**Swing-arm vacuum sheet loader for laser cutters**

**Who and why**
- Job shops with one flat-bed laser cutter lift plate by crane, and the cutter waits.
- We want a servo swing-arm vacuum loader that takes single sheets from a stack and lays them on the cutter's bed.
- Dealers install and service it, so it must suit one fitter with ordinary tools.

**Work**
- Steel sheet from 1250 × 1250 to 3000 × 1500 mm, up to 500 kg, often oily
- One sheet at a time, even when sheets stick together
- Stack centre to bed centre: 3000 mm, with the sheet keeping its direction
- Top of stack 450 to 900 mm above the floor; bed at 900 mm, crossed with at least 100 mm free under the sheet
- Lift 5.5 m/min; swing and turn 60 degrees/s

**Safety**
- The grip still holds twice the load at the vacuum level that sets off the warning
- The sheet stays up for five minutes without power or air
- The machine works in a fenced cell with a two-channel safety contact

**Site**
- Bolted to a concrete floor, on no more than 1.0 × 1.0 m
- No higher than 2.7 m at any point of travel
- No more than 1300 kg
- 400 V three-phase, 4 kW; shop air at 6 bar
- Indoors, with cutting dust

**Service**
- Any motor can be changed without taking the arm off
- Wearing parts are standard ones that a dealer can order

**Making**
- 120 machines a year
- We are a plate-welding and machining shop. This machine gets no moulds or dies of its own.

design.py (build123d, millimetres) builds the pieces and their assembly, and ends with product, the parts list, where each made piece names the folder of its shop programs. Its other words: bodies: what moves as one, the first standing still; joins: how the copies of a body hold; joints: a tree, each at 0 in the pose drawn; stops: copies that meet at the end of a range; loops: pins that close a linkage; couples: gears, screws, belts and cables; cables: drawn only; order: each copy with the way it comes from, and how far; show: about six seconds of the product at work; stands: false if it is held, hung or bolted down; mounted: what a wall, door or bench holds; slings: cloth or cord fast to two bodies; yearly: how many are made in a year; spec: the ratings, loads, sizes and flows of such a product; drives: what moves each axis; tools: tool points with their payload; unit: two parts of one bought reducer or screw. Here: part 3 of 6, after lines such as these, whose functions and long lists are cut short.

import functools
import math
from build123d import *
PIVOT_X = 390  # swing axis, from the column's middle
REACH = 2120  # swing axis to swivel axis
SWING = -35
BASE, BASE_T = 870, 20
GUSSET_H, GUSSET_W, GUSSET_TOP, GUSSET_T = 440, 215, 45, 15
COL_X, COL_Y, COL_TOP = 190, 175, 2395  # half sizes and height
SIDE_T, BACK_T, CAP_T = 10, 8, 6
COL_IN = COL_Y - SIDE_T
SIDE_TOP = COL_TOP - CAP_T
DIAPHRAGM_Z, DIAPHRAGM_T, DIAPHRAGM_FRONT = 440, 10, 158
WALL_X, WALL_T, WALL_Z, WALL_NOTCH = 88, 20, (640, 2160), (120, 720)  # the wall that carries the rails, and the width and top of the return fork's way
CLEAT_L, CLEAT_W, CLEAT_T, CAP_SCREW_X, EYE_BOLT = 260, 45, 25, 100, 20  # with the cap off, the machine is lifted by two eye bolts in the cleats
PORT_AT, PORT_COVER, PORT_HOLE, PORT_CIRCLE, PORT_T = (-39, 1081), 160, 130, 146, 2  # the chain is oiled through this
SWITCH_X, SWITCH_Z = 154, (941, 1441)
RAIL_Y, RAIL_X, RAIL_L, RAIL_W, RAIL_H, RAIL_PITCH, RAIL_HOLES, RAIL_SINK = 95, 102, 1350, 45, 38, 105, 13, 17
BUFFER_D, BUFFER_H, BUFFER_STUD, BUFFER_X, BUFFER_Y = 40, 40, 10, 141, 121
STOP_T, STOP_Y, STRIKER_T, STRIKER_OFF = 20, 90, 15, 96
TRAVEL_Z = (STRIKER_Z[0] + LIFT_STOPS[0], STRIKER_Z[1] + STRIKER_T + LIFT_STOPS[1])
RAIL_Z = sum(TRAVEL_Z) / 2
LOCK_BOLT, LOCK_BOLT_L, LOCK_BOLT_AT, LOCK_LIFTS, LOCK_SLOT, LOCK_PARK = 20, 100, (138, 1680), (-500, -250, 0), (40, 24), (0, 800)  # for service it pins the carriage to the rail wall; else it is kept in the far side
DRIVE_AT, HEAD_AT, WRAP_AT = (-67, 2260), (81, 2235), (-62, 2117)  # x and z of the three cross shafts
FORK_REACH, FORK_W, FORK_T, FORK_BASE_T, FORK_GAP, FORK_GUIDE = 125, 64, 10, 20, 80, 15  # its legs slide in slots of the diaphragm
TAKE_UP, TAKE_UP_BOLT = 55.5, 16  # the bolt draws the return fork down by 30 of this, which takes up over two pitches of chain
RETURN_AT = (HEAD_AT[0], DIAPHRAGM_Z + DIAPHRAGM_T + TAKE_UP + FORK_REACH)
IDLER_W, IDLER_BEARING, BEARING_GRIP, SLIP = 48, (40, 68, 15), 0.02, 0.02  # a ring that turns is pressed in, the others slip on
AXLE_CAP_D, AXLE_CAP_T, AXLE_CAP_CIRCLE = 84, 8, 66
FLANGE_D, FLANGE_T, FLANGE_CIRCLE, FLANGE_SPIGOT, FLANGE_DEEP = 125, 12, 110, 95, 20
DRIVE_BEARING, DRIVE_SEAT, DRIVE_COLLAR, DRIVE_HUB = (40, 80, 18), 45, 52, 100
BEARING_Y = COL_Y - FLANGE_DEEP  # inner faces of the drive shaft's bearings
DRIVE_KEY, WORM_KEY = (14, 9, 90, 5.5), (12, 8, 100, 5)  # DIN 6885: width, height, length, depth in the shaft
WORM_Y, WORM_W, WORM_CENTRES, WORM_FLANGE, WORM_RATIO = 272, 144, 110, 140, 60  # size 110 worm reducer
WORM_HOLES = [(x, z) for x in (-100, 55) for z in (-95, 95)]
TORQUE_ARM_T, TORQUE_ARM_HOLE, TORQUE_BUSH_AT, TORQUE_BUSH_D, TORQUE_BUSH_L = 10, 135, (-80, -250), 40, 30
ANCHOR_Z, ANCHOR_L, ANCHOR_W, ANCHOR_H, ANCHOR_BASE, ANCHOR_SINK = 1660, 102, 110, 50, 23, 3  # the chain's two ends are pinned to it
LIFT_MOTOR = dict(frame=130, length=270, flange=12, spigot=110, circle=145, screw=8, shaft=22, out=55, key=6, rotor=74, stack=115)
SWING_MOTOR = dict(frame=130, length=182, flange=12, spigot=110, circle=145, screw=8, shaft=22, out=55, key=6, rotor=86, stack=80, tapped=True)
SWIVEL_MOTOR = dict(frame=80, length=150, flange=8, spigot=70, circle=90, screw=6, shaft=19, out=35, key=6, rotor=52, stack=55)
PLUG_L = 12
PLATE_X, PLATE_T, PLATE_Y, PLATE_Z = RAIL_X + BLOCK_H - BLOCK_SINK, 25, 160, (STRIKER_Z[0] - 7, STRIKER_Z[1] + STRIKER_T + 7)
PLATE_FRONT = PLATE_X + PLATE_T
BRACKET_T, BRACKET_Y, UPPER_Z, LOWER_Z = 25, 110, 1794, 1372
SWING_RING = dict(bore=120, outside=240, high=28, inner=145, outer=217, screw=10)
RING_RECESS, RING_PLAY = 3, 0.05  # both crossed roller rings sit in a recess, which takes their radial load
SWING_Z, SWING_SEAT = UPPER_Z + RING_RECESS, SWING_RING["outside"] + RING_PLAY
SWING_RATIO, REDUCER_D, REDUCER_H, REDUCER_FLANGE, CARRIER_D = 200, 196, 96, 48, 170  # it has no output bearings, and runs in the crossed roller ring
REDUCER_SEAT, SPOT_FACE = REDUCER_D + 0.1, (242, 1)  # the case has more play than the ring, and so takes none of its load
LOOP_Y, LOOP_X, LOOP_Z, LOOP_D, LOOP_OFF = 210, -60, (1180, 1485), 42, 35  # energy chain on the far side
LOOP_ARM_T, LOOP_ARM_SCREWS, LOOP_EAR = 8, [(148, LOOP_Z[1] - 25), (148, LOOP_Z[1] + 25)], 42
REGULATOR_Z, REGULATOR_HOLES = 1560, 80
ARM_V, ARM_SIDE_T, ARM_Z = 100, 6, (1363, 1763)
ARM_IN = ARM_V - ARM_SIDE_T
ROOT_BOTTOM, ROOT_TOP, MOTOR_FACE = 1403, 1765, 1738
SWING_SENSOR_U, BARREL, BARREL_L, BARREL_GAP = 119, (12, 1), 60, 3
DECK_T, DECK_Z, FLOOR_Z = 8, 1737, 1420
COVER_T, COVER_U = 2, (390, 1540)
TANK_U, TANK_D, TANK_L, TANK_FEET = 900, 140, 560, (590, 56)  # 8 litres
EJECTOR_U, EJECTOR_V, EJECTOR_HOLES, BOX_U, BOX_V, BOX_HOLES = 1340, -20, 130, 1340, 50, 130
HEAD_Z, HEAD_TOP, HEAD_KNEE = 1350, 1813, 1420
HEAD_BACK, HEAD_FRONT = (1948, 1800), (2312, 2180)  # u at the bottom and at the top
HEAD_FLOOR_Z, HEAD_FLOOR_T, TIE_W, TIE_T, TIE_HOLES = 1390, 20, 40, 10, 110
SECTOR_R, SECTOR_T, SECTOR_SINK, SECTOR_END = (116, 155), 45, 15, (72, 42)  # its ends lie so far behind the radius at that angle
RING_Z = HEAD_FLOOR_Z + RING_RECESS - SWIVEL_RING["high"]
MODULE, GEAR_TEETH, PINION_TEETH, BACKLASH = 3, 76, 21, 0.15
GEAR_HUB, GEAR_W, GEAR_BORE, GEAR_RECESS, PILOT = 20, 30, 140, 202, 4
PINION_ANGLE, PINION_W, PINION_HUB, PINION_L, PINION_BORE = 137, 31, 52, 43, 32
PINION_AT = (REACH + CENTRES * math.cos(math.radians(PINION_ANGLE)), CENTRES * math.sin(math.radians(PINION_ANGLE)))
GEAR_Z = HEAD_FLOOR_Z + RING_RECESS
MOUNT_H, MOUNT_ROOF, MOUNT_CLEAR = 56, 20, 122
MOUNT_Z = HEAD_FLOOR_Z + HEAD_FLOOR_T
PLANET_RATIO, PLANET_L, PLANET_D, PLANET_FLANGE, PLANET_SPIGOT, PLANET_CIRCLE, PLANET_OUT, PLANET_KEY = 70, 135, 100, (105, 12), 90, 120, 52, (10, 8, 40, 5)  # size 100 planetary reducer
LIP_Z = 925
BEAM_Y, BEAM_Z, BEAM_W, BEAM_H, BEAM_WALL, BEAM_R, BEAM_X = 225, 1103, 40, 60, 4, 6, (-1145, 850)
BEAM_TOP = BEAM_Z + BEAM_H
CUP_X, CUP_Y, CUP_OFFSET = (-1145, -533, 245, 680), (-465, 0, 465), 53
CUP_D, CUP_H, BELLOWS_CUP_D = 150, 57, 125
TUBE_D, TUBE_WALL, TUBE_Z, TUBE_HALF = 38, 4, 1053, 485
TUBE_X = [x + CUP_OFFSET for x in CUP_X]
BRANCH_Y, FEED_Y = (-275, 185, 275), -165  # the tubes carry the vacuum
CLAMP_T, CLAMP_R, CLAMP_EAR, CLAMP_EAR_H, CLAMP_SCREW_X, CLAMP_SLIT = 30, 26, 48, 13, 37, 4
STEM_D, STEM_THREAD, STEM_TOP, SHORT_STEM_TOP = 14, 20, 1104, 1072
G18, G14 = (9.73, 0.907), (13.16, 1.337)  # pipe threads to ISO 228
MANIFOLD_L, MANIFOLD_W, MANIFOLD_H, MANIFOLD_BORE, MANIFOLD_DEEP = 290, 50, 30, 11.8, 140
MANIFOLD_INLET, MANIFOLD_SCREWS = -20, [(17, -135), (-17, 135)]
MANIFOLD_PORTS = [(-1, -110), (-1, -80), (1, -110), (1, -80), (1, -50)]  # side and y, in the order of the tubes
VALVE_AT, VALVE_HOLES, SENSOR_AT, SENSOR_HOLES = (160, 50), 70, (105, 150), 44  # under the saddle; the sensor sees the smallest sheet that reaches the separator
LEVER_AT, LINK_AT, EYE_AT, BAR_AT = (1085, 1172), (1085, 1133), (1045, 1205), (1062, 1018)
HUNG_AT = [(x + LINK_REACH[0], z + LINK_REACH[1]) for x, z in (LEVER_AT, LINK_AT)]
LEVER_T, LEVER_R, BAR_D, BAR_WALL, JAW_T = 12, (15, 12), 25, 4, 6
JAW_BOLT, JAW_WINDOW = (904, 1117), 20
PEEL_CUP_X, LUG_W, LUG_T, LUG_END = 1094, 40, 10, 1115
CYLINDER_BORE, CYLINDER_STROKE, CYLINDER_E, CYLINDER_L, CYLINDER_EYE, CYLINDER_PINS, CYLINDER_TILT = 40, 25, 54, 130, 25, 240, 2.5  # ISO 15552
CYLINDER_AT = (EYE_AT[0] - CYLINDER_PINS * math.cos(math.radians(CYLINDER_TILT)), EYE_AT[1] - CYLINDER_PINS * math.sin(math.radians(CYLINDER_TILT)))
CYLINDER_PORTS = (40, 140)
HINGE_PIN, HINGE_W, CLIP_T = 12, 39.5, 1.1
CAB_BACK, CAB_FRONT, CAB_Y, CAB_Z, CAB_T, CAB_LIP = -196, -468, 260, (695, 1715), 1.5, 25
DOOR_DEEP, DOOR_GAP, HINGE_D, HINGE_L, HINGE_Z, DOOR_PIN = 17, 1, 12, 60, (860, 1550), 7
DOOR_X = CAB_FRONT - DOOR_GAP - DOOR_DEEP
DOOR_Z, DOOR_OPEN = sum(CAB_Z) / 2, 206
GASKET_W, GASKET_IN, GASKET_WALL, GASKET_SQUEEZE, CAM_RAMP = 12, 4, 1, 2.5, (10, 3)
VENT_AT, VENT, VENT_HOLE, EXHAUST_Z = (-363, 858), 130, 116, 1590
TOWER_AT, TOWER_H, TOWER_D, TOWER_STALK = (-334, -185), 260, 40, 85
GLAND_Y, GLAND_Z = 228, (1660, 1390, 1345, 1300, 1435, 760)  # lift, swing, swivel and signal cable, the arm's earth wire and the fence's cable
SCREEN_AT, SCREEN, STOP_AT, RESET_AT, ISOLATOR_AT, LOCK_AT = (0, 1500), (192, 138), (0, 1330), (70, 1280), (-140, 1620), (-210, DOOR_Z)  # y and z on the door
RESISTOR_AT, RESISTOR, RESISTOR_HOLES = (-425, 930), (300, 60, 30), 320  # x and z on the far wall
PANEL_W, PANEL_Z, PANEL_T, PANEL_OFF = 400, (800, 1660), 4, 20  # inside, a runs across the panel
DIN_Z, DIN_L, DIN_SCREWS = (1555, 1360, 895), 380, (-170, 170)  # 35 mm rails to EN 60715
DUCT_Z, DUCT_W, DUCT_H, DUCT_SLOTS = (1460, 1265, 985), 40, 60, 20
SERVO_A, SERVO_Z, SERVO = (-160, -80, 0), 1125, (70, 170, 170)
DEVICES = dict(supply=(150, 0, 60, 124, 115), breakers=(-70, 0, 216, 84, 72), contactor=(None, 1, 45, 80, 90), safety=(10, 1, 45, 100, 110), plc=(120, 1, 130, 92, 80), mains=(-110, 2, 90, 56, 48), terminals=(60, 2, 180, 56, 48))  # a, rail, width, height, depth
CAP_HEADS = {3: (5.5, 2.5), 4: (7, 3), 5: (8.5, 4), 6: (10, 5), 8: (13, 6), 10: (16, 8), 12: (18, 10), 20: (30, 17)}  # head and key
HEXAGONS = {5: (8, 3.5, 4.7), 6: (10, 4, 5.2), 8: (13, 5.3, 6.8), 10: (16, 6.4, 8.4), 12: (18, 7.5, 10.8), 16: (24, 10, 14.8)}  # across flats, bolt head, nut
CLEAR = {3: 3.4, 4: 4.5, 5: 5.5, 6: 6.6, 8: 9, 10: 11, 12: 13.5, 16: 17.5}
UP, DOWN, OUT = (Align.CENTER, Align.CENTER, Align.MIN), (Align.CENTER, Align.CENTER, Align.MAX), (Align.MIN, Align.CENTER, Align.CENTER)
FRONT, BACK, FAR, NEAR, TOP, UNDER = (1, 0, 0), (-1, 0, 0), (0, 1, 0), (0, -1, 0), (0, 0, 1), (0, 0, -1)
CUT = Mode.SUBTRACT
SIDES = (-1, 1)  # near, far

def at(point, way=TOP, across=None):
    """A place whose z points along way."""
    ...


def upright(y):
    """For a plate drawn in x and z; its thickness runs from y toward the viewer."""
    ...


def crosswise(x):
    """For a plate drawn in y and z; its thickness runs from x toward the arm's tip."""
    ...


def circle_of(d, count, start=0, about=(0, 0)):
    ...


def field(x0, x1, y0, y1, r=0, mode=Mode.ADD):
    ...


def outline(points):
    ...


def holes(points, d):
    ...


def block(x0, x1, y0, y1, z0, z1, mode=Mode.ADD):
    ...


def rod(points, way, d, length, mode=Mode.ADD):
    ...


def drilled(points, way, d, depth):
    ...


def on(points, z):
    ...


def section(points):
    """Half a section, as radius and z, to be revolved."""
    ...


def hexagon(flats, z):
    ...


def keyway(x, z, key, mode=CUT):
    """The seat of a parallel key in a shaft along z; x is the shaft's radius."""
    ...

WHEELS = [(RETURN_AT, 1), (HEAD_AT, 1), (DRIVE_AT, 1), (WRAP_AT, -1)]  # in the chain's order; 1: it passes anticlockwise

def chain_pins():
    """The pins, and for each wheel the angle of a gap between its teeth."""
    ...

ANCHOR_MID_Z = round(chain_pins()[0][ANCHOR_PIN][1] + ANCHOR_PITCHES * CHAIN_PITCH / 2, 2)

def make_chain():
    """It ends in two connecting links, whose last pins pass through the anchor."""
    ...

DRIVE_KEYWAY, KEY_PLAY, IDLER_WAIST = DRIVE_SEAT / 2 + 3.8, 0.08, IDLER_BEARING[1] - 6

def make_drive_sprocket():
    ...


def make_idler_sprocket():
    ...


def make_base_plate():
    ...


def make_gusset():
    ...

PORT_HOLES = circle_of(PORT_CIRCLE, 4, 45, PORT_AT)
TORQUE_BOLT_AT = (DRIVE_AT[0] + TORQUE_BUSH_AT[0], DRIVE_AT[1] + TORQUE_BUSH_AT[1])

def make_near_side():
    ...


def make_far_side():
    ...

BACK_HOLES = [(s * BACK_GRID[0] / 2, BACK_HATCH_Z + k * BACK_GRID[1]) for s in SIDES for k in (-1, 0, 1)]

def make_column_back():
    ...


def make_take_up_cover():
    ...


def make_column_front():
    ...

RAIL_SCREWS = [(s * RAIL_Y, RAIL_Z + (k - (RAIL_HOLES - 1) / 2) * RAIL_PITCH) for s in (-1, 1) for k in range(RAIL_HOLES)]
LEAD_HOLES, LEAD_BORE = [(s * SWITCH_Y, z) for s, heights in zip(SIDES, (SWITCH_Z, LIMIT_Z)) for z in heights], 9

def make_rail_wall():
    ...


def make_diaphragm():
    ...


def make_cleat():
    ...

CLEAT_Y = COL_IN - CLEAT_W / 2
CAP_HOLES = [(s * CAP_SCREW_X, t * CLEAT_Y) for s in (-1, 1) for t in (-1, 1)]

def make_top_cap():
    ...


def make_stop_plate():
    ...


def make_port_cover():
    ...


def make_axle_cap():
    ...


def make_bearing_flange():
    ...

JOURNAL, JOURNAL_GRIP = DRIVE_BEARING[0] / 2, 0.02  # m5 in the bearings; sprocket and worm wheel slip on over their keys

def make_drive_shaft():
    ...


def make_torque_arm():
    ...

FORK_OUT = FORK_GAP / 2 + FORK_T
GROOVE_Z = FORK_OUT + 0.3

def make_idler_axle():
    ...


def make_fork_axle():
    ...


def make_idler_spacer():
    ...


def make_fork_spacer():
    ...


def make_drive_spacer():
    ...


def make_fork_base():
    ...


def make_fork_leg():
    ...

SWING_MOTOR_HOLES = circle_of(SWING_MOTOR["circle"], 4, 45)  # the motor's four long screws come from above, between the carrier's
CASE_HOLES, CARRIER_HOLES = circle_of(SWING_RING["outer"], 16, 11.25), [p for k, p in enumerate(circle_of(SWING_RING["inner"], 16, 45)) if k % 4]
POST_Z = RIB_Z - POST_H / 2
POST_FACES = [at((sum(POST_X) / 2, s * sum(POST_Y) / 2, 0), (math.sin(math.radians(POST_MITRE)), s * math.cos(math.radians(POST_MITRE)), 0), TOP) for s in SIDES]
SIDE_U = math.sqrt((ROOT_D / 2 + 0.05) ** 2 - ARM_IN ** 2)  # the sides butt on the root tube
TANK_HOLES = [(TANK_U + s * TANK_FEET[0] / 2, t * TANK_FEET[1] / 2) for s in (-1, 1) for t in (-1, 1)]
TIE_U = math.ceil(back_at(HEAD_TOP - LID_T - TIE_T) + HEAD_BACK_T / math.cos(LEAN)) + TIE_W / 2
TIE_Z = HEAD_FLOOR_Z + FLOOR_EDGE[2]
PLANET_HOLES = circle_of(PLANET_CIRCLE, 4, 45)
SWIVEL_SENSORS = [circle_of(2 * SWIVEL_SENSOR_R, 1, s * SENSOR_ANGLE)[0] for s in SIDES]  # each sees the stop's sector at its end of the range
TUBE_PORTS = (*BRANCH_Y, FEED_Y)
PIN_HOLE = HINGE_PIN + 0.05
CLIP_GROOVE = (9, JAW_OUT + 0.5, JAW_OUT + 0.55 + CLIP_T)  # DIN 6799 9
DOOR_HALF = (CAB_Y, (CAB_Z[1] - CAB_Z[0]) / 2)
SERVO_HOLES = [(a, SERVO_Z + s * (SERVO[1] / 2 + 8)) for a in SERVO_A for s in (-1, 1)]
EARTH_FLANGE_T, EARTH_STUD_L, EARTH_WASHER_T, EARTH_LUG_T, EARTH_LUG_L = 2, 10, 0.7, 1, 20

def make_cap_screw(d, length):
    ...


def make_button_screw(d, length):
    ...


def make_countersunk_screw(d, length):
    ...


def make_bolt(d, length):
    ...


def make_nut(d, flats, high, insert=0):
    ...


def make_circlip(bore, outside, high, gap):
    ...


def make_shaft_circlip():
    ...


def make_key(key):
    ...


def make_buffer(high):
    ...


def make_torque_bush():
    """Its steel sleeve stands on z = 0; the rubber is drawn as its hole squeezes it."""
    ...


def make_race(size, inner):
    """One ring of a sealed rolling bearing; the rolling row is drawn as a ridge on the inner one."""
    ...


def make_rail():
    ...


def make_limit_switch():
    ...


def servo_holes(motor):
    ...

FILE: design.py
def make_servo_stator(motor):
    """Flange on z = 0, shaft along +z; behind the windings lie the brake and, in the round cap, the encoder."""
    frame, length, flange = motor["frame"], motor["length"], motor["flange"]
    with BuildPart() as stator:
        with BuildSketch():
            RectangleRounded(frame, frame, frame / 14)
            holes(servo_holes(motor), motor["screw"] if motor.get("tapped") else CLEAR[motor["screw"]])
        extrude(amount=-flange)
        with BuildSketch(Plane.XY.offset(-flange)):
            Rectangle(frame - 2, frame - 2)
            notch = motor["circle"] / 2 / math.sqrt(2) - CAP_HEADS[motor["screw"]][0] / 2 - 2
            for s in (-1, 1):
                for t in (-1, 1):
                    field(s * notch, s * frame, t * notch, t * frame, 6, CUT)
        extrude(amount=flange + 30 - length)
        Cylinder(0.4 * frame, length, align=DOWN)
        Cylinder(12, length + PLUG_L, align=DOWN)  # keyed socket for the hybrid cable
        Cylinder(motor["spigot"] / 2 - 0.02, 3, align=UP)
        drilled([(0, 0, 3)], UNDER, motor["shaft"] + 0.1, length - 10)
        drilled([(0, 0, -24.8)], UNDER, motor["rotor"] + 1, motor["stack"] + 0.4)
    return stator.part


def make_servo_rotor(motor):
    with BuildPart() as rotor:
        rod([(0, 0, motor["out"])], UNDER, motor["shaft"], motor["out"] + motor["length"] - 15)
        rod([(0, 0, -25)], UNDER, motor["rotor"], motor["stack"])
        keyway(motor["shaft"] / 2, motor["out"] / 2 + 4, (motor["key"], motor["key"], motor["out"] - 14, 3.5), Mode.ADD)
    return rotor.part


def motor_bore(motor, z, way=1):
    """The keyed bore that takes a motor's shaft, whose flange lies at z."""
    drilled([(0, 0, z)], (0, 0, way), motor["shaft"], motor["out"] + 2)
    block(0, motor["shaft"] / 2 + 2.8, -motor["key"] / 2, motor["key"] / 2, z, z + way * (motor["out"] + 2), CUT)


WORM_D, WORM_WHEEL, WORM_LUG, WORM_SLEEVE = 48, 170, 30, 60
WORM_THREADS = [(WORM_CENTRES + x, y, -WORM_FLANGE) for x, y in servo_holes(LIFT_MOTOR)]


def make_worm_housing():
    with BuildPart() as housing:
        block(-120, WORM_CENTRES + 45, 20 - WORM_W / 2, WORM_W / 2 - 30, -116, 116)
        for x0, x1 in ((-123, -75), (WORM_CENTRES - 8, WORM_CENTRES + 52)):
            block(x0, x1, -WORM_W / 2, WORM_W / 2, -126, 126)  # feet
        rod([(x, -WORM_W / 2, z) for x, z in WORM_HOLES], FAR, 32, WORM_LUG)
        rod([(0, -WORM_W / 2, 0)], FAR, 130, WORM_W)
        with BuildSketch(Plane.XY.offset(-WORM_FLANGE)):
            with Locations((WORM_CENTRES, 0)):
                RectangleRounded(LIFT_MOTOR["frame"], LIFT_MOTOR["frame"], 10)
        extrude(amount=24)
        drilled([(x, -WORM_W / 2, z) for x, z in WORM_HOLES], FAR, CLEAR[10], WORM_LUG)
        drilled([(x, WORM_LUG - WORM_W / 2, z) for x, z in WORM_HOLES], FAR, 22, WORM_W)
        drilled([(0, -WORM_W / 2, 0)], FAR, WORM_SLEEVE + 0.1, WORM_W)
        drilled([(0, -20.2, 0)], FAR, WORM_WHEEL + 4, 40.4)
        drilled([(WORM_CENTRES, 0, -WORM_FLANGE)], TOP, LIFT_MOTOR["spigot"], 5)
        drilled([(WORM_CENTRES, 0, -WORM_FLANGE)], TOP, 36.1, WORM_FLANGE + 100)
        drilled([(WORM_CENTRES, 0, -45.2)], TOP, WORM_D + 2, 90.4)
        drilled(WORM_THREADS, TOP, 8, 16)
    return housing.part


def make_worm_wheel():
    with BuildPart() as wheel:
        Cylinder(WORM_SLEEVE / 2, WORM_W)
        Cylinder(WORM_WHEEL / 2, 40)
        Cylinder(JOURNAL, WORM_W, mode=CUT)
        Box(JOURNAL + 3.3, WORM_KEY[0] + KEY_PLAY, WORM_W, align=OUT, mode=CUT)
    return wheel.part


def make_worm():
    with BuildPart() as worm:
        rod([(0, 0, 6 - WORM_FLANGE)], TOP, 36, WORM_FLANGE + 92)
        Cylinder(WORM_D / 2, 90)
        motor_bore(LIFT_MOTOR, -WORM_FLANGE)
    return worm.part


def make_cycloid_case():
    """The pin ring; it meets the carrier only through the cycloid discs, which aren't drawn."""
    r, out, seat = CARRIER_D / 2 + 0.5, REDUCER_D / 2 - 0.02, BRACKET_T - RING_RECESS - SPOT_FACE[1]
    rim = SWING_RING["outside"] / 2
    with BuildPart() as case:
        revolve(section([(r, 2), (r, REDUCER_H - 2), (out, REDUCER_H - 2), (out, seat + REDUCER_FLANGE), (rim, seat + REDUCER_FLANGE), (rim, seat), (out, seat), (out, 3), (out - 1, 2)]), Axis.Z)
        drilled(on(CASE_HOLES, seat), TOP, CLEAR[10], REDUCER_FLANGE)
    return case.part


def make_cycloid_carrier():
    pilot = SWING_RING["bore"] / 2 - 0.02
    with BuildPart() as carrier:
        revolve(section([(18.05, -PILOT), (pilot - 1, -PILOT), (pilot, 1 - PILOT), (pilot, 0), (CARRIER_D / 2, 0), (CARRIER_D / 2, REDUCER_H), (0, REDUCER_H), (0, REDUCER_H - 5.8), (24.5, REDUCER_H - 5.8), (24.5, REDUCER_H - 24.2), (18.05, REDUCER_H - 24.2)]), Axis.Z)
        for points, d in ((CARRIER_HOLES, 10), (SWING_MOTOR_HOLES, 8)):
            with Locations(*on(points, REDUCER_H)):
                CounterBoreHole(CLEAR[d] / 2, CAP_HEADS[d][0] / 2 + 0.75, d + 1)
    return carrier.part


def make_cycloid_input():
    with BuildPart() as shaft:
        rod([(0, 0, MOTOR_FACE + 8 - SWING_Z)], TOP, 36, SWING_Z + REDUCER_H - MOTOR_FACE - 14)
        rod([(0, 0, REDUCER_H - 24)], TOP, 48, 18)  # drives the three planet gears
        motor_bore(SWING_MOTOR, MOTOR_FACE - SWING_Z)
    return shaft.part


PLANET_THREADS = on(circle_of(SWIVEL_MOTOR["circle"], 4), PLANET_L)


def make_planet_housing():
    with BuildPart() as housing:
        with BuildSketch():
            RectangleRounded(PLANET_FLANGE[0], PLANET_FLANGE[0], 8)
            holes(PLANET_HOLES, CLEAR[8])
        extrude(amount=PLANET_FLANGE[1])
        Cylinder(PLANET_D / 2, PLANET_L - 20, align=UP)
        Cylinder(PLANET_SPIGOT / 2 - 0.02, 3, align=DOWN)
        with BuildSketch(Plane.XY.offset(PLANET_L)):
            RectangleRounded(SWIVEL_MOTOR["frame"], SWIVEL_MOTOR["frame"], 6, rotation=45)
        extrude(amount=-20)
        drilled([(0, 0, -3)], TOP, PINION_BORE + 0.1, 40)
        drilled([(0, 0, 29.8)], TOP, 77, 42.4)
        drilled([(0, 0, 70)], TOP, 32.1, PLANET_L)
        drilled([(0, 0, PLANET_L)], UNDER, SWIVEL_MOTOR["spigot"], 5)
        drilled(PLANET_THREADS, UNDER, 6, 14)
    return housing.part


def make_planet_carrier():
    with BuildPart() as carrier:
        rod([(0, 0, -PLANET_OUT)], TOP, PINION_BORE, PLANET_OUT + 32)
        rod([(0, 0, 30)], TOP, 76, 30)
        keyway(PINION_BORE / 2, 1 + PLANET_KEY[2] / 2 - PLANET_OUT, PLANET_KEY, Mode.ADD)
        drilled([(0, 0, 60)], UNDER, 16.2, 22)
    return carrier.part


def make_planet_sun():
    with BuildPart() as sun:
        rod([(0, 0, 61)], TOP, 32, PLANET_L - 67)
        rod([(0, 0, 60.2)], TOP, 76, 11.8)  # first stage
        rod([(0, 0, 40)], TOP, 16, 21)
        motor_bore(SWIVEL_MOTOR, PLANET_L, -1)
    return sun.part


def make_loop_end():
    """End bracket of the round energy chain; it seats on z = 0 and the chain runs along y."""
    with BuildPart() as end:
        with BuildSketch():
            RectangleRounded(54, 2 * LOOP_EAR + 24, 8)
            holes([(0, -LOOP_EAR), (0, LOOP_EAR)], CLEAR[6])
        extrude(amount=6)
        block(-27, 27, -25, 25, 0, LOOP_OFF)
        rod([(0, -25, LOOP_OFF)], FAR, 54, 50)
        drilled([(0, -25, LOOP_OFF)], FAR, LOOP_D + 2, 50)
    return end.part


def make_regulator():
    with BuildPart() as unit:
        with BuildSketch():
            RectangleRounded(REGULATOR_HOLES + 16, 30, 5)
            holes([(s * REGULATOR_HOLES / 2, 0) for s in (-1, 1)], CLEAR[6])
        extrude(amount=4)
        block(-22, 22, -25, 25, 0, 60)
        rod([(0, 25, LOOP_OFF)], FAR, 36, 40)  # knob
        rod([(0, -25, LOOP_OFF)], NEAR, 40, 60)  # filter bowl
        rod([(0, 0, 60)], TOP, 40, 14)  # gauge
        rod([(-30, 0, 40)], FRONT, 24, 60)  # G1/2 inlet and 12 mm outlet
        drilled([(30, 0, 40)], BACK, 12, 60)
    return unit.part


TANK_AXIS = TANK_D / 2 + 8


def make_reservoir():
    with BuildPart() as tank:
        for wall, mode in ((0, Mode.ADD), (2, CUT)):
            with BuildSketch(Plane.XY.offset(TANK_AXIS)):
                field(wall - TANK_L / 2, TANK_L / 2 - wall, wall - TANK_D / 2, TANK_D / 2 - wall, 45 - wall)
                split(bisect_by=Plane.XZ)
            revolve(axis=Axis((0, 0, TANK_AXIS), FRONT), mode=mode)
        for s in (-1, 1):
            block(s * 200, s * (TANK_FEET[0] / 2 + 12), -TANK_FEET[1] / 2 - 12, TANK_FEET[1] / 2 + 12, 0, 4)
            block(s * 200, s * 230, -15, 15, 0, 9.9)
        drilled([(x - TANK_U, y, 0) for x, y in TANK_HOLES], TOP, CLEAR[8], 4)
        rod([(TANK_L / 2 - 1, 0, TANK_AXIS)], FRONT, 22, 21)
        drilled([(TANK_L / 2 - 3, 0, TANK_AXIS)], FRONT, 12, 23)
    return tank.part


def make_box_unit(length, width, high, pitch, screw, sockets=()):
    """A unit in a plain case with a foot at each end; sockets: place, way and diameter."""
    with BuildPart() as unit:
        Box(length, width, high, align=UP)
        fillet(unit.edges().filter_by(Axis.Z), 3)
        with BuildSketch():
            SlotCenterToCenter(pitch, 3 * screw)
            holes([(-pitch / 2, 0), (pitch / 2, 0)], CLEAR[screw])
        extrude(amount=4)
        for place, way, d in sockets:
            rod([place], way, d, SOCKET_L)
    return unit.part


SOCKET_L = 12
EJECTOR_PORTS = dict(air=((-45, -14, 40), BACK, 20), tank=((-45, 14, 78), BACK, 20), cups=((45, 14, 78), FRONT, 20), onward=((45, -14, 40), FRONT, 15), plug=((0, 0, 100), TOP, 14))
BOX_PORTS = dict(trunk=((-45, 0, 28), BACK, 14), swing=((-45, 14, 13), BACK, 14), ejector=((-28, 0, 40), TOP, 14), valve=((0, 0, 40), TOP, 14), sensor=((28, 0, 40), TOP, 14),
                 near_limit=((45, -12, 28), FRONT, 14), far_limit=((45, 12, 28), FRONT, 14))
VALVE_PORTS = dict(air=((-12, 16, 16), FAR, 14), plug=((12, 16, 16), FAR, 12), near_a=((18, -16, 26), NEAR, 11), near_b=((6, -16, 14), NEAR, 11), far_a=((-18, -16, 26), NEAR, 11), far_b=((-6, -16, 14), NEAR, 11), regulator=((0, 0, 36), TOP, 24))
SENSOR_PORTS = dict(plug=((0, -12, 20), NEAR, 12), lens=((0, 0, 36), TOP, 20))


def make_push_fitting(thread, tube, flats):
    with BuildPart() as fitting:
        extrude(hexagon(flats, 0), amount=5)
        Cylinder(flats / 2 - 0.5, FITTING_L, align=UP)
        Cylinder(thread[0] / 2, 6, align=DOWN)
        Cylinder(0.35 * tube, 3 * FITTING_L, mode=CUT)
        drilled([(0, 0, FITTING_L)], UNDER, tube, 14)
    return fitting.part


FITTING_L, ELBOW_H, ELBOW_REACH = 22, 15, 24


def elbow(thread, tube, stud):
    """Screwed in on z = 0; the tube enters from +x."""
    extrude(hexagon(max(13, thread[0] + 3), 0), amount=5)
    Cylinder(thread[0] / 2, stud, align=DOWN)
    Cylinder(6.4, ELBOW_H + 7, align=UP)
    rod([(0, 0, ELBOW_H)], FRONT, tube + 4, ELBOW_REACH)
    drilled([(0, 0, -stud)], TOP, 5.6, stud + ELBOW_H + 3)
    drilled([(0, 0, ELBOW_H)], FRONT, 5, ELBOW_REACH)
    drilled([(ELBOW_REACH, 0, ELBOW_H)], BACK, tube, 14)


def make_elbow(thread, tube):
    with BuildPart() as fitting:
        elbow(thread, tube, 5)
    return fitting.part


FLOW_VALVE_L = 20


def make_flow_valve():
    """Its ball shuts, but for a bleed, when its cup stands open; the ball isn't drawn."""
    with BuildPart() as valve:
        extrude(hexagon(14, 0), amount=FLOW_VALVE_L)
        Cylinder(G18[0] / 2, 5, align=DOWN)
        Cylinder(2.8, 3 * FLOW_VALVE_L, mode=CUT)
        drilled([(0, 0, FLOW_VALVE_L)], UNDER, G18[0], 7)
    return valve.part


def make_cup_valve():
    with BuildPart() as valve:
        rod([(0, 0, 5)], TOP, 19, 33)
        with BuildSketch(Plane.XY.offset(38)):
            SlotOverall(36, 11, rotation=90)  # handle
        extrude(amount=8)
        elbow(G18, 8, 6)
    return valve.part


def make_screw_plug():
    with BuildPart() as plug:
        Cylinder(9, 3, align=UP)
        Cylinder(G14[0] / 2, 10, align=DOWN)
        extrude(hexagon(6, 3), amount=-6, mode=CUT)
    return plug.part


def make_tube_plug(d, wall):
    with BuildPart() as plug:
        Cylinder(d / 2, 2, align=UP)
        Cylinder(d / 2 - wall - 0.03, 14, align=DOWN)
    return plug.part


def make_beam_plug():
    with BuildPart() as plug:
        with BuildSketch():
            RectangleRounded(BEAM_W, BEAM_H, BEAM_R)
        extrude(amount=3)
        with BuildSketch():
            RectangleRounded(BEAM_W - 2 * BEAM_WALL + 0.06, BEAM_H - 2 * BEAM_WALL + 0.06, BEAM_R - BEAM_WALL + 0.03)  # its ribs as they are squeezed
            RectangleRounded(BEAM_W - 2 * BEAM_WALL - 5, BEAM_H - 2 * BEAM_WALL - 5, 1, mode=CUT)
        extrude(amount=-15)
    return plug.part


KNOB_H = 66


def make_lock_knob():
    """Its tip lies on z = 0."""
    with BuildPart() as knob:
        revolve(section([(0, 0), (3.4, 0), (4, 0.6), (4, 40), (7, 40), (7, 48), (12.5, 54), (12.5, KNOB_H - 4), (8, KNOB_H), (0, KNOB_H)]), Axis.Z)
    return knob.part


STEM_SEAT = TUBE_Z - CLAMP_EAR_H - LIP_Z - CUP_H  # heights over the cup
STEM_L, SHORT_STEM_L = STEM_TOP - LIP_Z - CUP_H, SHORT_STEM_TOP - LIP_Z - CUP_H
SHORT_SEAT = BAR_AT[1] - LUG_T / 2 - LIP_Z - CUP_H
SLEEVE_L = 40


def make_stem_sleeve():
    with BuildPart() as sleeve:
        extrude(hexagon(26, STEM_SEAT), amount=-8)
        rod([(0, 0, STEM_SEAT)], TOP, STEM_THREAD, SLEEVE_L)
        Cylinder(STEM_D / 2 + 0.05, STEM_L, align=UP, mode=CUT)
    return sleeve.part


def stem_bore(length):
    Cylinder(G14[0] / 2, 10, align=DOWN)
    Cylinder(3, 3 * length, mode=CUT)
    drilled([(0, 0, length)], UNDER, G18[0], 8)


def make_stem_plunger():
    with BuildPart() as plunger:
        Cylinder(STEM_D / 2, STEM_L, align=UP)
        extrude(hexagon(17, 0), amount=8)
        extrude(hexagon(17, STEM_SEAT + SLEEVE_L), amount=STEM_L - STEM_SEAT - SLEEVE_L)  # hangs on the sleeve
        stem_bore(STEM_L)
    return plunger.part


def make_short_stem():
    with BuildPart() as stem:
        Cylinder(8, SHORT_STEM_L, align=UP)
        extrude(hexagon(26, SHORT_SEAT), amount=-8)
        rod([(0, 0, SHORT_SEAT)], TOP, STEM_THREAD, 22)
        stem_bore(SHORT_STEM_L)
    return stem.part


def make_cup_plate():
    """The metal core of a cup, whose lip lies on z = 0."""
    with BuildPart() as plate:
        revolve(section([(3, 30), (40, 30), (40, 36), (24, 36), (24, 50), (16, CUP_H), (G14[0] / 2, CUP_H), (G14[0] / 2, CUP_H - 12), (3, CUP_H - 12)]), Axis.Z)
    return plate.part


CUP_SEAT = [(24, 46), (24, 36), (40, 36), (40, 30), (8, 30)]


def make_flat_cup():
    r = CUP_D / 2
    with BuildPart() as cup:
        revolve(section([*CUP_SEAT, (8, 16), (r - 24, 16), (r - 3, 0), (r, 0), (r, 3), (r - 17, 24), (r - 22, 40), (r - 30, 46)]), Axis.Z)
        with Locations((0, 0, 16)), PolarLocations(30, 8):
            Box(30, 5, 6, align=DOWN)  # ribs keep thin sheet flat
    return cup.part


def make_bellows_cup():
    r = BELLOWS_CUP_D / 2
    with BuildPart() as cup:
        revolve(section([*CUP_SEAT, (8, 26), (43, 26), (44, 38), (r - 7, 33), (r - 15, 19), (r - 3, 0), (r, 0), (r, 3), (r - 10, 19), (r, 35), (r - 14, 50), (30, 50)]), Axis.Z)
    return cup.part


def make_cylinder_body():
    """Along +z from the pin of its rear eye, which lies along y."""
    end = CYLINDER_EYE + CYLINDER_L
    with BuildPart() as body:
        for z, length, size in ((CYLINDER_EYE - 7, 37, CYLINDER_E), (CYLINDER_EYE, CYLINDER_L, CYLINDER_E - 3), (end - 30, 30, CYLINDER_E)):
            with BuildSketch(Plane.XY.offset(z)):
                RectangleRounded(size, size, 6)
            extrude(amount=length)
        rod([(0, 0, end)], TOP, 35, 22)
        with BuildSketch(Plane.XZ):
            Circle(12)
            field(-12, 12, 0, CYLINDER_EYE)
            Circle(PIN_HOLE / 2, mode=CUT)
        extrude(amount=HINGE_W / 2, both=True)
        drilled([(0, 0, CYLINDER_EYE + 30)], TOP, CYLINDER_BORE, CYLINDER_L - 60)
        drilled([(0, 0, end - 30)], TOP, 16.1, 60)
        drilled([(0, CYLINDER_E / 2, z) for z in CYLINDER_PORTS], NEAR, G14[0], 10)
    return body.part


def make_cylinder_rod():
    with BuildPart() as piston:
        rod([(0, 0, CYLINDER_EYE + 30.1)], TOP, CYLINDER_BORE - 0.1, CYLINDER_L - 60.2 - CYLINDER_STROKE)
        rod([(0, 0, CYLINDER_EYE + 31)], TOP, 16, CYLINDER_L - 1)
        rod([(0, 0, CYLINDER_EYE + 31)], TOP, 12, CYLINDER_L + 23)
    return piston.part


def make_clevis():
    """DIN 71752 12 x 24, about its pin."""
    with BuildPart() as clevis:
        block(-12, 12, -12, 12, -30, 14)
        chamfer(clevis.edges().filter_by(Axis.Y).group_by(Axis.Z)[-1], 6)
        rod([(0, 0, -55)], TOP, 20, 25)
        block(-12, 12, -LEVER_T / 2 - 0.15, LEVER_T / 2 + 0.15, -24, 14, CUT)
        drilled([(0, 0, -55)], TOP, 12, 31)
        drilled([(0, -12, 0)], FAR, HINGE_PIN, 24)
    return clevis.part


def make_e_clip():
    return make_circlip(CLIP_GROOVE[0], 18.5, CLIP_T, 7.6)


def make_clevis_pin():
    with BuildPart() as pin:
        revolve(section([(0, -15), (8, -15), (8, -12), (6, -12), (6, 12.2), (4.5, 12.2), (4.5, 12.25 + CLIP_T), (6, 12.25 + CLIP_T), (6, 15), (5.3, 15.7), (0, 15.7)]), Axis.Z)
    return pin.part


def make_din_rail():
    with BuildPart() as rail:
        with BuildSketch(Plane.YZ):
            outline([(-13.5, 0), (13.5, 0), (13.5, 6.5), (17.5, 6.5), (17.5, 7.5), (12.5, 7.5), (12.5, 1), (-12.5, 1), (-12.5, 7.5), (-17.5, 7.5), (-17.5, 6.5), (-13.5, 6.5)])
        extrude(amount=DIN_L / 2, both=True)
        drilled([(a, 0, 0) for a in DIN_SCREWS], TOP, CLEAR[4], 1)
    return rail.part


def make_din_device(name, modules):
    """Switchgear that snaps onto the rail; its terminals lie on the shoulders."""
    _, _, width, high, deep = DEVICES[name]
    with BuildPart() as device:
        block(-width / 2, width / 2, -high / 2, high / 2, 4.5, deep - 14)
        block(-width / 2, width / 2, 16 - high / 2, high / 2 - 16, 4.5, deep)
        block(-width, width, -17.55, 17.55, 6.45, 7.5, CUT)
        block(-width, width, -16.9, 16.9, 4.5, 6.45, CUT)
        with Locations((0, 0, deep)), GridLocations(width / modules, 1, modules, 1):
            Box(0.6 * width / modules, 14, 8)  # levers, lamps and labels
    return device.part


def make_duct():
    with BuildPart() as duct:
        Box(DIN_L, DUCT_W, DUCT_H, align=UP)
        block(-DIN_L, DIN_L, 1.5 - DUCT_W / 2, DUCT_W / 2 - 1.5, 2, DUCT_H, CUT)
        with Locations((0, 0, 12)), GridLocations(DUCT_SLOTS, 1, DIN_L // DUCT_SLOTS, 1):
            Box(9, 2 * DUCT_W, DUCT_H - 20, align=UP, mode=CUT)
        drilled([(a, 0, 0) for a in DIN_SCREWS], TOP, CLEAR[4], 2)
    return duct.part


def make_duct_lid():
    with BuildPart() as lid:
        block(-DIN_L / 2, DIN_L / 2, -DUCT_W / 2 - 1.2, DUCT_W / 2 + 1.2, DUCT_H - 6, DUCT_H + 1.2)
        block(-DIN_L, DIN_L, -DUCT_W / 2, DUCT_W / 2, 0, DUCT_H, CUT)
    return lid.part


def make_servo_drive():
    width, high, deep = SERVO
    with BuildPart() as drive:
        Box(width, high, deep, align=UP)
        with Locations((-width / 2, 0, 10)), GridLocations(1, 14, 1, 11):
            Box(30, 8, 100, align=UP, mode=CUT)  # heat sink
        block(-15, 15, -high / 2 - 16, high / 2 + 16, 0, 3)
        drilled([(0, z - SERVO_Z, 0) for _, z in SERVO_HOLES[:2]], TOP, CLEAR[4], 3)
        block(-22, 22, 45, 70, deep, deep + 2)  # display
    return drive.part


def make_braking_resistor():
    with BuildPart() as resistor:
        Box(*RESISTOR, align=UP)
        Box(RESISTOR_HOLES + 15, RESISTOR[1], 2, align=UP)
        with Locations((0, 0, RESISTOR[2])), GridLocations(1, 10, 1, 5):
            Box(RESISTOR[0], 5, 3, align=DOWN, mode=CUT)  # fins
        drilled([(s * RESISTOR_HOLES / 2, 0, 0) for s in SIDES], TOP, CLEAR[5], 2)
    return resistor.part

def snap_skirt(width, high, deep):
    """What passes a panel's cut-out, with a barb behind the sheet at each side."""
    Box(width - 0.2, high - 0.2, deep, align=DOWN)
    for s in (-1, 1):
        with BuildSketch(Plane.XZ) as barb:
            outline([(s * (width / 2 - 1), -CAB_T - 0.05), (s * (width / 2 + 0.6), -CAB_T - 0.05), (s * (width / 2 - 1), -CAB_T - 8)])
        extrude(barb.sketch, amount=12, both=True)


def make_vent(deep):
    with BuildPart() as vent:
        Box(VENT, VENT, 5, align=UP)
        snap_skirt(VENT_HOLE, VENT_HOLE, deep)
        drilled([(0, 0, 0)], UNDER, VENT_HOLE - 8, deep)
        with GridLocations(1, 10, 1, 11):
            Box(VENT - 22, 4, 5, align=UP, mode=CUT)  # louvres
    return vent.part


def make_fan_wheel():
    with BuildPart() as fan:
        Cylinder(20, 30, align=DOWN)
        with Locations((0, 0, -20)), PolarLocations(35, 7):
            Box(34, 1.5, 20, rotation=(45, 0, 0))
    return fan.part


def make_screen():
    with BuildPart() as screen:
        Box(SCREEN[0] + 12, SCREEN[1] + 12, 5, align=UP)
        snap_skirt(*SCREEN, 30)
        block(-77, 77, -43, 43, 4, 5, CUT)
    return screen.part


TOWER_SECTION = [(25, 0), (25, 8), (11, 16), (11, TOWER_STALK), (TOWER_D / 2, TOWER_STALK + 8), (TOWER_D / 2, TOWER_H - 5), (TOWER_D / 2 - 5, TOWER_H)]
STOP_SECTION = [(15, 0), (15, 12), (10, 12), (10, 22), (20, 24), (20, 32), (12, 37)]
RESET_SECTION = [(15, 0), (15, 10), (14, 12)]
LOCK_SECTION = [(14, 0), (14, 2), (12, 5)]


def make_panel_head(profile, thread=22):
    """What stands before a panel, on a threaded neck."""
    with BuildPart() as head:
        revolve(section([(0, -12), (thread / 2, -12), (thread / 2, 0), *profile, (0, profile[-1][1])]), Axis.Z)
    return head.part


def make_isolator_knob():
    with BuildPart() as knob:
        Box(64, 64, 6, align=UP)
        Cylinder(11, 12, align=DOWN)
        Cylinder(22, 14, align=UP)
        Box(12, 56, 32, align=UP)
    return knob.part


def make_contact_block(width, deep):
    with BuildPart() as contacts:
        block(-width / 2, width / 2, -width / 2, width / 2, -CAB_T - deep, -CAB_T)
        drilled([(0, 0, 0)], UNDER, 22, 14)
    return contacts.part


def make_gland():
    with BuildPart() as gland:
        extrude(hexagon(27, 0), amount=6)
        Cylinder(12.5, 26, align=UP)
        fillet(gland.edges().sort_by(Axis.Z)[-1], 4)
        Cylinder(11, 9, align=DOWN)
        Cylinder(6.25, 60, mode=CUT)
    return gland.part


def make_grommet(hole, wall, length):
    """Drawn as the hole squeezes it."""
    with BuildPart() as grommet:
        Cylinder(hole / 2 + 3, 2, align=DOWN)
        Cylinder(hole / 2 + 0.03, length, align=UP)
        Cylinder(hole / 2 - wall, 3 * length, mode=CUT)
    return grommet.part


def make_door_gasket():
    """A hollow section, drawn at its free height, which the cabinet's lip squeezes."""
    high = DOOR_DEEP + DOOR_GAP - CAB_T + GASKET_SQUEEZE
    with BuildPart() as gasket:
        for wall, mode in ((0, Mode.ADD), (GASKET_WALL, CUT)):
            with BuildSketch(Plane.XY.offset(-CAB_T - wall)) as ring:
                RectangleRounded(*(2 * (half - GASKET_IN - wall) for half in DOOR_HALF), GASKET_W + 5 - wall)
                RectangleRounded(*(2 * (half - GASKET_IN - GASKET_W + wall) for half in DOOR_HALF), 5 + wall, mode=CUT)
            extrude(ring.sketch, amount=2 * wall - high, mode=mode)
    return gasket.part


def make_earth_stud():
    """Its flange is kept free of paint, and has its face on z = 0."""
    with BuildPart() as stud:
        Cylinder(7, EARTH_FLANGE_T, align=DOWN)
        Cylinder(3, EARTH_STUD_L, align=UP)
    return stud.part


def make_ring_lug():
    with BuildPart() as lug:
        Cylinder(6, EARTH_LUG_T, align=UP)
        block(-2.5, 2.5, 0, EARTH_LUG_L, 0, EARTH_LUG_T)
        rod([(0, EARTH_LUG_L, 3)], NEAR, 5.6, 10)
        Cylinder(3.2, EARTH_LUG_T, align=UP, mode=CUT)
    return lug.part


def make_lock_cam():
    """A ramp along each edge of its tongue draws the door on to its gasket."""
    reach, (run, rise) = CAB_FRONT + CAB_T - DOOR_X, CAM_RAMP
    face = [(-6 - run, -reach - rise), (-6, -reach), (6, -reach), (6 + run, -reach - rise)]
    with BuildPart() as cam:
        rod([(0, 0, -12)], UNDER, 12, reach - 10)
        with BuildSketch(Plane.YZ.offset(-8)):
            outline(face + [(y, z - 3) for y, z in face[::-1]])
        extrude(amount=41)
    return cam.part


def make_hinge_half(lower):
    with BuildPart() as half:
        Cylinder(HINGE_D / 2, HINGE_L / 2, align=DOWN if lower else UP)
        block(0, 20 if lower else -20, -HINGE_D / 2, 3 - HINGE_D / 2, 0, 4 - HINGE_L / 2 if lower else HINGE_L / 2 - 4)  # the flag that is welded on
        Cylinder(DOOR_PIN / 2 + 0.05, HINGE_L, mode=CUT)
    return half.part


DOOR_CLIP, DOOR_CLIP_Z = (5, 11, 0.7), -HINGE_L / 2 - 1  # DIN 6799 5; with it the locked door can't be lifted off


def make_door_pin():
    r, groove, top = DOOR_PIN / 2, DOOR_CLIP[0] / 2, DOOR_CLIP_Z + DOOR_CLIP[2] + 0.025
    with BuildPart() as pin:
        revolve(section([(0, HINGE_L / 2 + 3), (4, HINGE_L / 2 + 3), (5.5, HINGE_L / 2 + 1.5), (5.5, HINGE_L / 2), (r, HINGE_L / 2), (r, top), (groove, top), (groove, DOOR_CLIP_Z - 0.025), (r, DOOR_CLIP_Z - 0.025),
                         (r, DOOR_CLIP_Z - 2), (r - 0.6, DOOR_CLIP_Z - 2.6), (0, DOOR_CLIP_Z - 2.6)]), Axis.Z)
    return pin.part


# ================================================================ places
def moved(place, point):
    return tuple((place * Pos(*point)).position)


def placed(piece, places):
    return [place * piece for place in places]


def seats(place, points, z, way=TOP):
    """Where screws sit on a plate that lies at place, with their heads toward way."""
    return [place * at((x, y, z), way) for x, y in points]


def sided(heights):
    """A level plate that is drawn on the far side: at each height on the near side, and on the far."""
    return [at((0, 0, z), (0, 0, s)) for z in heights for s in SIDES]


def about_y(centre, y=0, way=NEAR):
    return at((centre[0], y, centre[1]), way)


ORIGIN = Location()
ARM = Location((PIVOT_X, 0, 0), (0, 0, SWING))
FRAME = Pos(moved(ARM, (REACH, 0, 0)))

NEAR_SIDE, FAR_SIDE, COLUMN_BACK = upright(-COL_IN), upright(COL_Y), crosswise(-COL_X)
GUSSETS = [Rot(0, 0, 90 * k) * at((out, y, BASE_T), NEAR) for k, (out, half) in enumerate(2 * [(COL_X, COL_Y), (COL_Y, COL_X)]) for y in (half, GUSSET_T - half)]
STOP_PLATES = sided((TRAVEL_Z[0] - BUFFER_H - STOP_T / 2, TRAVEL_Z[1] + BUFFER_H + STOP_T / 2))
LIFT_BUFFERS = [at((BUFFER_X, s * BUFFER_Y, z - way[2] * BUFFER_H), way) for z, way in zip(TRAVEL_Z, (TOP, UNDER)) for s in SIDES]
AXLE_CAPS = [about_y(centre, s * COL_Y, (0, s, 0)) for centre in (HEAD_AT, WRAP_AT) for s in SIDES]
FLANGES = [about_y(DRIVE_AT, s * (COL_Y + FLANGE_T), (0, -s, 0)) for s in SIDES]
DRIVE_BEARINGS = [about_y(DRIVE_AT, s * BEARING_Y, (0, s, 0)) for s in SIDES]
WHEEL_TURN = dict(zip((centre for centre, _ in WHEELS), chain_pins()[1]))
SHAFT = about_y(DRIVE_AT, 0, FAR) * Rot(0, 0, -WHEEL_TURN[DRIVE_AT])
IDLERS = {"head sprocket": HEAD_AT, "wrap sprocket": WRAP_AT, "return sprocket": RETURN_AT}
IDLER_BEARINGS = [about_y(centre, s * (IDLER_W / 2 - IDLER_BEARING[2]), (0, s, 0)) for centre in IDLERS.values() for s in SIDES]
IDLER_SPACERS = [about_y(centre, s * IDLER_W / 2, (0, s, 0)) for centre in IDLERS.values() for s in SIDES]
FORK = Pos(RETURN_AT[0], 0, RETURN_AT[1] - FORK_REACH)
LIFT_SENSORS = [about_y((SWITCH_X, z), math.copysign(COL_IN, y), FAR if y < 0 else NEAR) for y, z in LEAD_HOLES]
TORQUE_BUSH = about_y(TORQUE_BOLT_AT, COL_Y, FAR)
REDUCER = Pos(DRIVE_AT[0], WORM_Y, DRIVE_AT[1])
LIFT_SERVO = REDUCER * Pos(WORM_CENTRES, 0, -WORM_FLANGE)
LOOP_ENDS = [about_y((LOOP_X, LOOP_Z[0]), COL_Y, FAR), at((PLATE_FRONT, LOOP_Y, LOOP_Z[1]), BACK)]
REGULATOR = at((LOOP_X, COL_Y, REGULATOR_Z), FAR, BACK)

SWING_AXIS, CARRIAGE_PLATE = Pos(PIVOT_X, 0, 0), crosswise(PLATE_X)
ANCHOR = at((PLATE_X + ANCHOR_SINK, 0, ANCHOR_MID_Z), BACK)
POST = Pos(0, 0, POST_Z)
SWING_BUFFERS = [POST * face for face in POST_FACES]
SWING_DOGS = [ARM * at((SIDE_U, s * ARM_V, POST_Z), (0, 0, s)) for s in SIDES]
SWING_SENSOR = ARM * Pos(SWING_SENSOR_U, 0, LOWER_Z + BRACKET_T + BARREL_GAP)
SWING_OUTER_PLACE = SWING_AXIS * Pos(0, 0, SWING_Z - SWING_RING["high"])
SWING_SERVO = ARM * Pos(0, 0, MOTOR_FACE)
ARM_FLOOR = ARM * Pos(0, 0, FLOOR_Z + DECK_T)
TANK, EJECTOR, BOX = ARM_FLOOR * Pos(TANK_U, 0), ARM_FLOOR * Pos(EJECTOR_U, EJECTOR_V), ARM_FLOOR * Pos(BOX_U, BOX_V)
MOUNT_PLACE = ARM * Pos(*PINION_AT, MOUNT_Z)
PLANET = MOUNT_PLACE * Pos(0, 0, MOUNT_H)
SWIVEL_SERVO = PLANET * at((0, 0, PLANET_L), UNDER)
MESH = PINION_ANGLE + SWING  # the way from the gear to the pinion
PINION_TURN = Rot(0, 0, MESH + 180 + 180 / PINION_TEETH + MESH * GEAR_TEETH / PINION_TEETH - SWING)
PINION = ARM * Pos(*PINION_AT, GEAR_Z + GEAR_HUB) * PINION_TURN
HEAD = ARM * Pos(REACH, 0, 0)
SECTOR = HEAD * Pos(0, 0, RING_Z - SECTOR_T)
SWIVEL_LIMITS = seats(FRAME, SWIVEL_SENSORS, RING_Z - SECTOR_T - BARREL_GAP, UNDER)
LID_SCREWS = [ARM * Pos(TIE_U, s * TIE_HOLES, HEAD_TOP) for s in SIDES] + [ARM * at((HEAD_FRONT[0], 0, TIE_Z), FRONT)]

BEAM_MID = BEAM_Z + BEAM_H / 2
HANGERS = [FRAME * about_y((x, TUBE_Z), s * BEAM_Y) for x in TUBE_X for s in SIDES]
HOLDERS = [FRAME * about_y((x, TUBE_Z), y) for x in TUBE_X for y in CUP_Y]
CUPS = [FRAME * Pos(x, y, LIP_Z) for x in CUP_X for y in CUP_Y]
PEEL_CUPS = [FRAME * Pos(PEEL_CUP_X, y, LIP_Z) for y in CUP_Y]
MAINS = [(x, TUBE_Z + TUBE_D / 2) for x in TUBE_X] + [(BAR_AT[0], BAR_AT[1] + BAR_D / 2)]  # the five tubes' crowns
BRANCH_TURN = [math.copysign(90, cup - y) for cup, y in zip(CUP_Y, BRANCH_Y)]
FLOW_VALVES = [[FRAME * Pos(x, y, z) for y in BRANCH_Y] for x, z in MAINS]
ELBOWS = [[FRAME * Location((x, y, z + FLOW_VALVE_L * (y in BRANCH_Y)), (0, 0, turn)) for y, turn in zip(TUBE_PORTS, (*BRANCH_TURN, 180 * (x > 0)))] for x, z in MAINS]
VALVES = [cup * Location((0, 0, top - LIP_Z), (0, 0, -BRANCH_TURN[k % len(CUP_Y)])) for cups, top in ((CUPS, STEM_TOP), (PEEL_CUPS, SHORT_STEM_TOP)) for k, cup in enumerate(cups)]
MANIFOLD = FRAME * Pos(0, 0, BEAM_TOP - MANIFOLD_H / 2)
OUTLETS = [MANIFOLD * at((s * MANIFOLD_W / 2, y, 0), (s, 0, 0)) for s, y in MANIFOLD_PORTS]
INLET = MANIFOLD * Pos(0, MANIFOLD_INLET, MANIFOLD_H / 2)
AIR_VALVE, SENSOR = (FRAME * at((*spot, BEAM_TOP), UNDER, across) for spot, across in ((VALVE_AT, NEAR), (SENSOR_AT, BACK)))
CYLINDERS = [FRAME * Location((CYLINDER_AT[0], s * BEAM_Y, CYLINDER_AT[1]), (0, 90 - CYLINDER_TILT, 0)) for s in SIDES]
CYLINDER_ELBOWS = [cylinder * at((0, CYLINDER_E / 2, z), FAR) for cylinder in CYLINDERS for z in CYLINDER_PORTS]
HINGES = [FRAME * about_y(centre, s * BEAM_Y, FAR) * Rot(0, 0, clip) for centre, clip in ((LEVER_AT, -90), (LINK_AT, -90), (CYLINDER_AT, 180)) for s in SIDES]
EYES = [FRAME * about_y(centre, s * BEAM_Y, FAR) * Rot(0, 0, clip) for centre, clip in ((EYE_AT, 180), (HUNG_AT[0], 90), (HUNG_AT[1], 90)) for s in SIDES]
JAW_TIES = [FRAME * about_y(JAW_BOLT, s * BEAM_Y) for s in SIDES]

PANEL = at((CAB_BACK - CAB_T - PANEL_OFF - PANEL_T, 0, 0), BACK, NEAR)
DOOR = at((DOOR_X, 0, DOOR_Z), BACK, NEAR)
SCREEN_PLACE, STOP_PLACE, RESET_PLACE, ISOLATOR_PLACE, LOCK_PLACE = (DOOR * Pos(-y, z - DOOR_Z) for y, z in (SCREEN_AT, STOP_AT, RESET_AT, ISOLATOR_AT, LOCK_AT))
RESISTOR_PLACE = at((RESISTOR_AT[0], CAB_Y - CAB_T, RESISTOR_AT[1]), NEAR, TOP)
FAN, EXHAUST, TOWER = about_y(VENT_AT, -CAB_Y), about_y((VENT_AT[0], EXHAUST_Z), CAB_Y, FAR), Pos(*TOWER_AT, CAB_Z[1])
GLANDS = [at((CAB_BACK, GLAND_Y, z), FRONT) for z in GLAND_Z] + [at((TOWER_AT[0], -TOWER_AT[1], CAB_Z[0]), UNDER)]
BEHIND = at((0, 0, -CAB_T), UNDER)  # a nut on the sheet's inner face
DOOR_HINGES = [Pos(CAB_FRONT + HINGE_D / 2, CAB_Y + HINGE_D / 2, z) for z in HINGE_Z]
EARTHED = ("Back panel-1", "Cabinet shell-1", "Column back-1", "Door-1", "Arm side-2")  # each has a stud of its own
EARTHS = [place * Pos(0, 0, EARTH_FLANGE_T) for place in (PANEL * Pos(-100, 820), PANEL * Pos(-85, 740, -PANEL_T - PANEL_OFF), at((BACK_T - COL_X, -125, 1020), FRONT, NEAR),
                                                          at((DOOR_X + CAB_T, 160, 1400), FRONT, NEAR), ARM * at((270, ARM_IN, 1488), NEAR, TOP))]


def on_rail(name, a=None):
    return PANEL * Pos(a or DEVICES[name][0], DIN_Z[DEVICES[name][1]])


if __name__ == "__main__":
    assembly = Compound(children=[
        ORIGIN * make_base_plate(),  # Base plate-1
        NEAR_SIDE * make_near_side(),  # Near side-1
        FAR_SIDE * make_far_side(),  # Far side-1
        COLUMN_BACK * make_column_back(),  # Column back-1
        crosswise(COL_X - BACK_T) * make_column_front(),  # Column front-1
        crosswise(WALL_X) * make_rail_wall(),  # Rail wall-1
        Pos(0, 0, DIAPHRAGM_Z) * make_diaphragm(),  # Diaphragm-1
        *placed(make_gusset(), GUSSETS),  # Gusset
        *placed(make_stop_plate(), STOP_PLATES),  # Stop plate
        *placed(make_cleat(), [Pos(0, s * CLEAT_Y, SIDE_TOP - CLEAT_T) for s in SIDES]),  # Cleat
        Pos(0, 0, SIDE_TOP) * make_top_cap(),  # Top cap-1
        *placed(make_countersunk_screw(6, 16), seats(ORIGIN, CAP_HOLES, COL_TOP)),  # Top cap screw
        about_y(PORT_AT, -COL_Y) * make_port_cover(),  # Port cover-1
        *placed(make_button_screw(4, 10), seats(NEAR_SIDE, PORT_HOLES, SIDE_T + PORT_T)),  # Port screw
        crosswise(-COL_X - COVER_T) * make_take_up_cover(),  # Take-up cover-1
        *placed(make_button_screw(5, 10), seats(COLUMN_BACK, BACK_HOLES, -COVER_T, UNDER)),  # Take-up cover screw
        about_y(LOCK_PARK, COL_Y, FAR) * make_cap_screw(LOCK_BOLT, LOCK_BOLT_L),  # Locking bolt-1
        *placed(make_rail(), [Pos(RAIL_X, s * RAIL_Y, RAIL_Z) for s in SIDES]),  # Guide rail
        *placed(make_cap_screw(12, 35), seats(crosswise(RAIL_X), RAIL_SCREWS, RAIL_H - RAIL_SINK)),  # Rail screw
        *placed(make_buffer(BUFFER_H), LIFT_BUFFERS),  # Lift buffer
        *placed(make_limit_switch(), LIFT_SENSORS),  # Lift sensor
        *placed(make_cap_screw(8, 20), [sensor * at((0, 0, -SIDE_T), UNDER) for sensor in LIFT_SENSORS]),  # Lift sensor screw
        *placed(make_grommet(LEAD_BORE, 1.5, WALL_T + 2), [at((WALL_X + WALL_T, *hole), BACK) for hole in LEAD_HOLES]),  # Sensor grommet
        upright(0) * make_chain(),  # Chain-1
        SHAFT * make_drive_shaft(),  # Drive shaft-1
        about_y(DRIVE_AT) * Rot(0, 0, WHEEL_TURN[DRIVE_AT]) * make_drive_sprocket(),  # Drive sprocket-1
        about_y(DRIVE_AT, -DRIVE_HUB / 2) * make_drive_spacer(),  # Drive spacer-1
        SHAFT * Pos(DRIVE_SEAT / 2 - DRIVE_KEY[3], 0, 0) * make_key(DRIVE_KEY),  # Sprocket key-1
        SHAFT * Pos(JOURNAL - WORM_KEY[3], 0, WORM_Y) * make_key(WORM_KEY),  # Reducer key-1
        *placed(make_race(DRIVE_BEARING, True), DRIVE_BEARINGS),  # Drive bearing inner ring
        *placed(make_race(DRIVE_BEARING, False), DRIVE_BEARINGS),  # Drive bearing outer ring
        *placed(make_bearing_flange(), FLANGES),  # Bearing flange
        *placed(make_cap_screw(6, 20), [p for flange in FLANGES for p in seats(flange, circle_of(FLANGE_CIRCLE, 8), 0, UNDER)]),  # Flange screw
        *placed(make_idler_sprocket(), [about_y(centre) * Rot(0, 0, WHEEL_TURN[centre]) for centre in IDLERS.values()]),  # Idler sprocket
        *placed(make_race(IDLER_BEARING, True), IDLER_BEARINGS),  # Idler bearing inner ring
        *placed(make_race(IDLER_BEARING, False), IDLER_BEARINGS),  # Idler bearing outer ring
        *placed(make_idler_axle(), [about_y(HEAD_AT), about_y(WRAP_AT)]),  # Idler axle
        *placed(make_idler_spacer(), IDLER_SPACERS[:4]),  # Idler spacer
        *placed(make_axle_cap(), AXLE_CAPS),  # Axle cap
        *placed(make_cap_screw(6, 16), [p for cap in AXLE_CAPS for p in seats(cap, circle_of(AXLE_CAP_CIRCLE, 4), AXLE_CAP_T)]),  # Axle cap screw
        FORK * make_fork_base(),  # Fork base-1
        *placed(make_fork_leg(), [FORK * upright(y) for y in (-FORK_GAP / 2, FORK_OUT)]),  # Fork leg
        about_y(RETURN_AT) * make_fork_axle(),  # Fork axle-1
        *placed(make_fork_spacer(), IDLER_SPACERS[4:]),  # Fork spacer
        *placed(make_shaft_circlip(), [about_y(RETURN_AT, s * (GROOVE_Z + 0.05), (0, s, 0)) for s in SIDES]),  # Axle circlip
        at((RETURN_AT[0], 0, DIAPHRAGM_Z), UNDER) * make_bolt(TAKE_UP_BOLT, 90),  # Take-up screw-1
        *placed(make_nut(TAKE_UP_BOLT, HEXAGONS[TAKE_UP_BOLT][0], 8), [FORK * Pos(0, 0, -TAKE_UP), FORK * at((0, 0, 0), UNDER)]),  # Take-up nut
        REDUCER * make_worm_housing(),  # Worm housing-1
        SHAFT * Pos(0, 0, WORM_Y) * make_worm_wheel(),  # Worm wheel-1
        REDUCER * Pos(WORM_CENTRES, 0, 0) * make_worm(),  # Worm-1
        about_y(DRIVE_AT, WORM_Y - WORM_W / 2) * make_torque_arm(),  # Torque arm-1
        TORQUE_BUSH * make_torque_bush(),  # Torque bush-1
        TORQUE_BUSH * Pos(0, 0, TORQUE_BUSH_L) * make_cap_screw(12, 40),  # Torque bolt-1
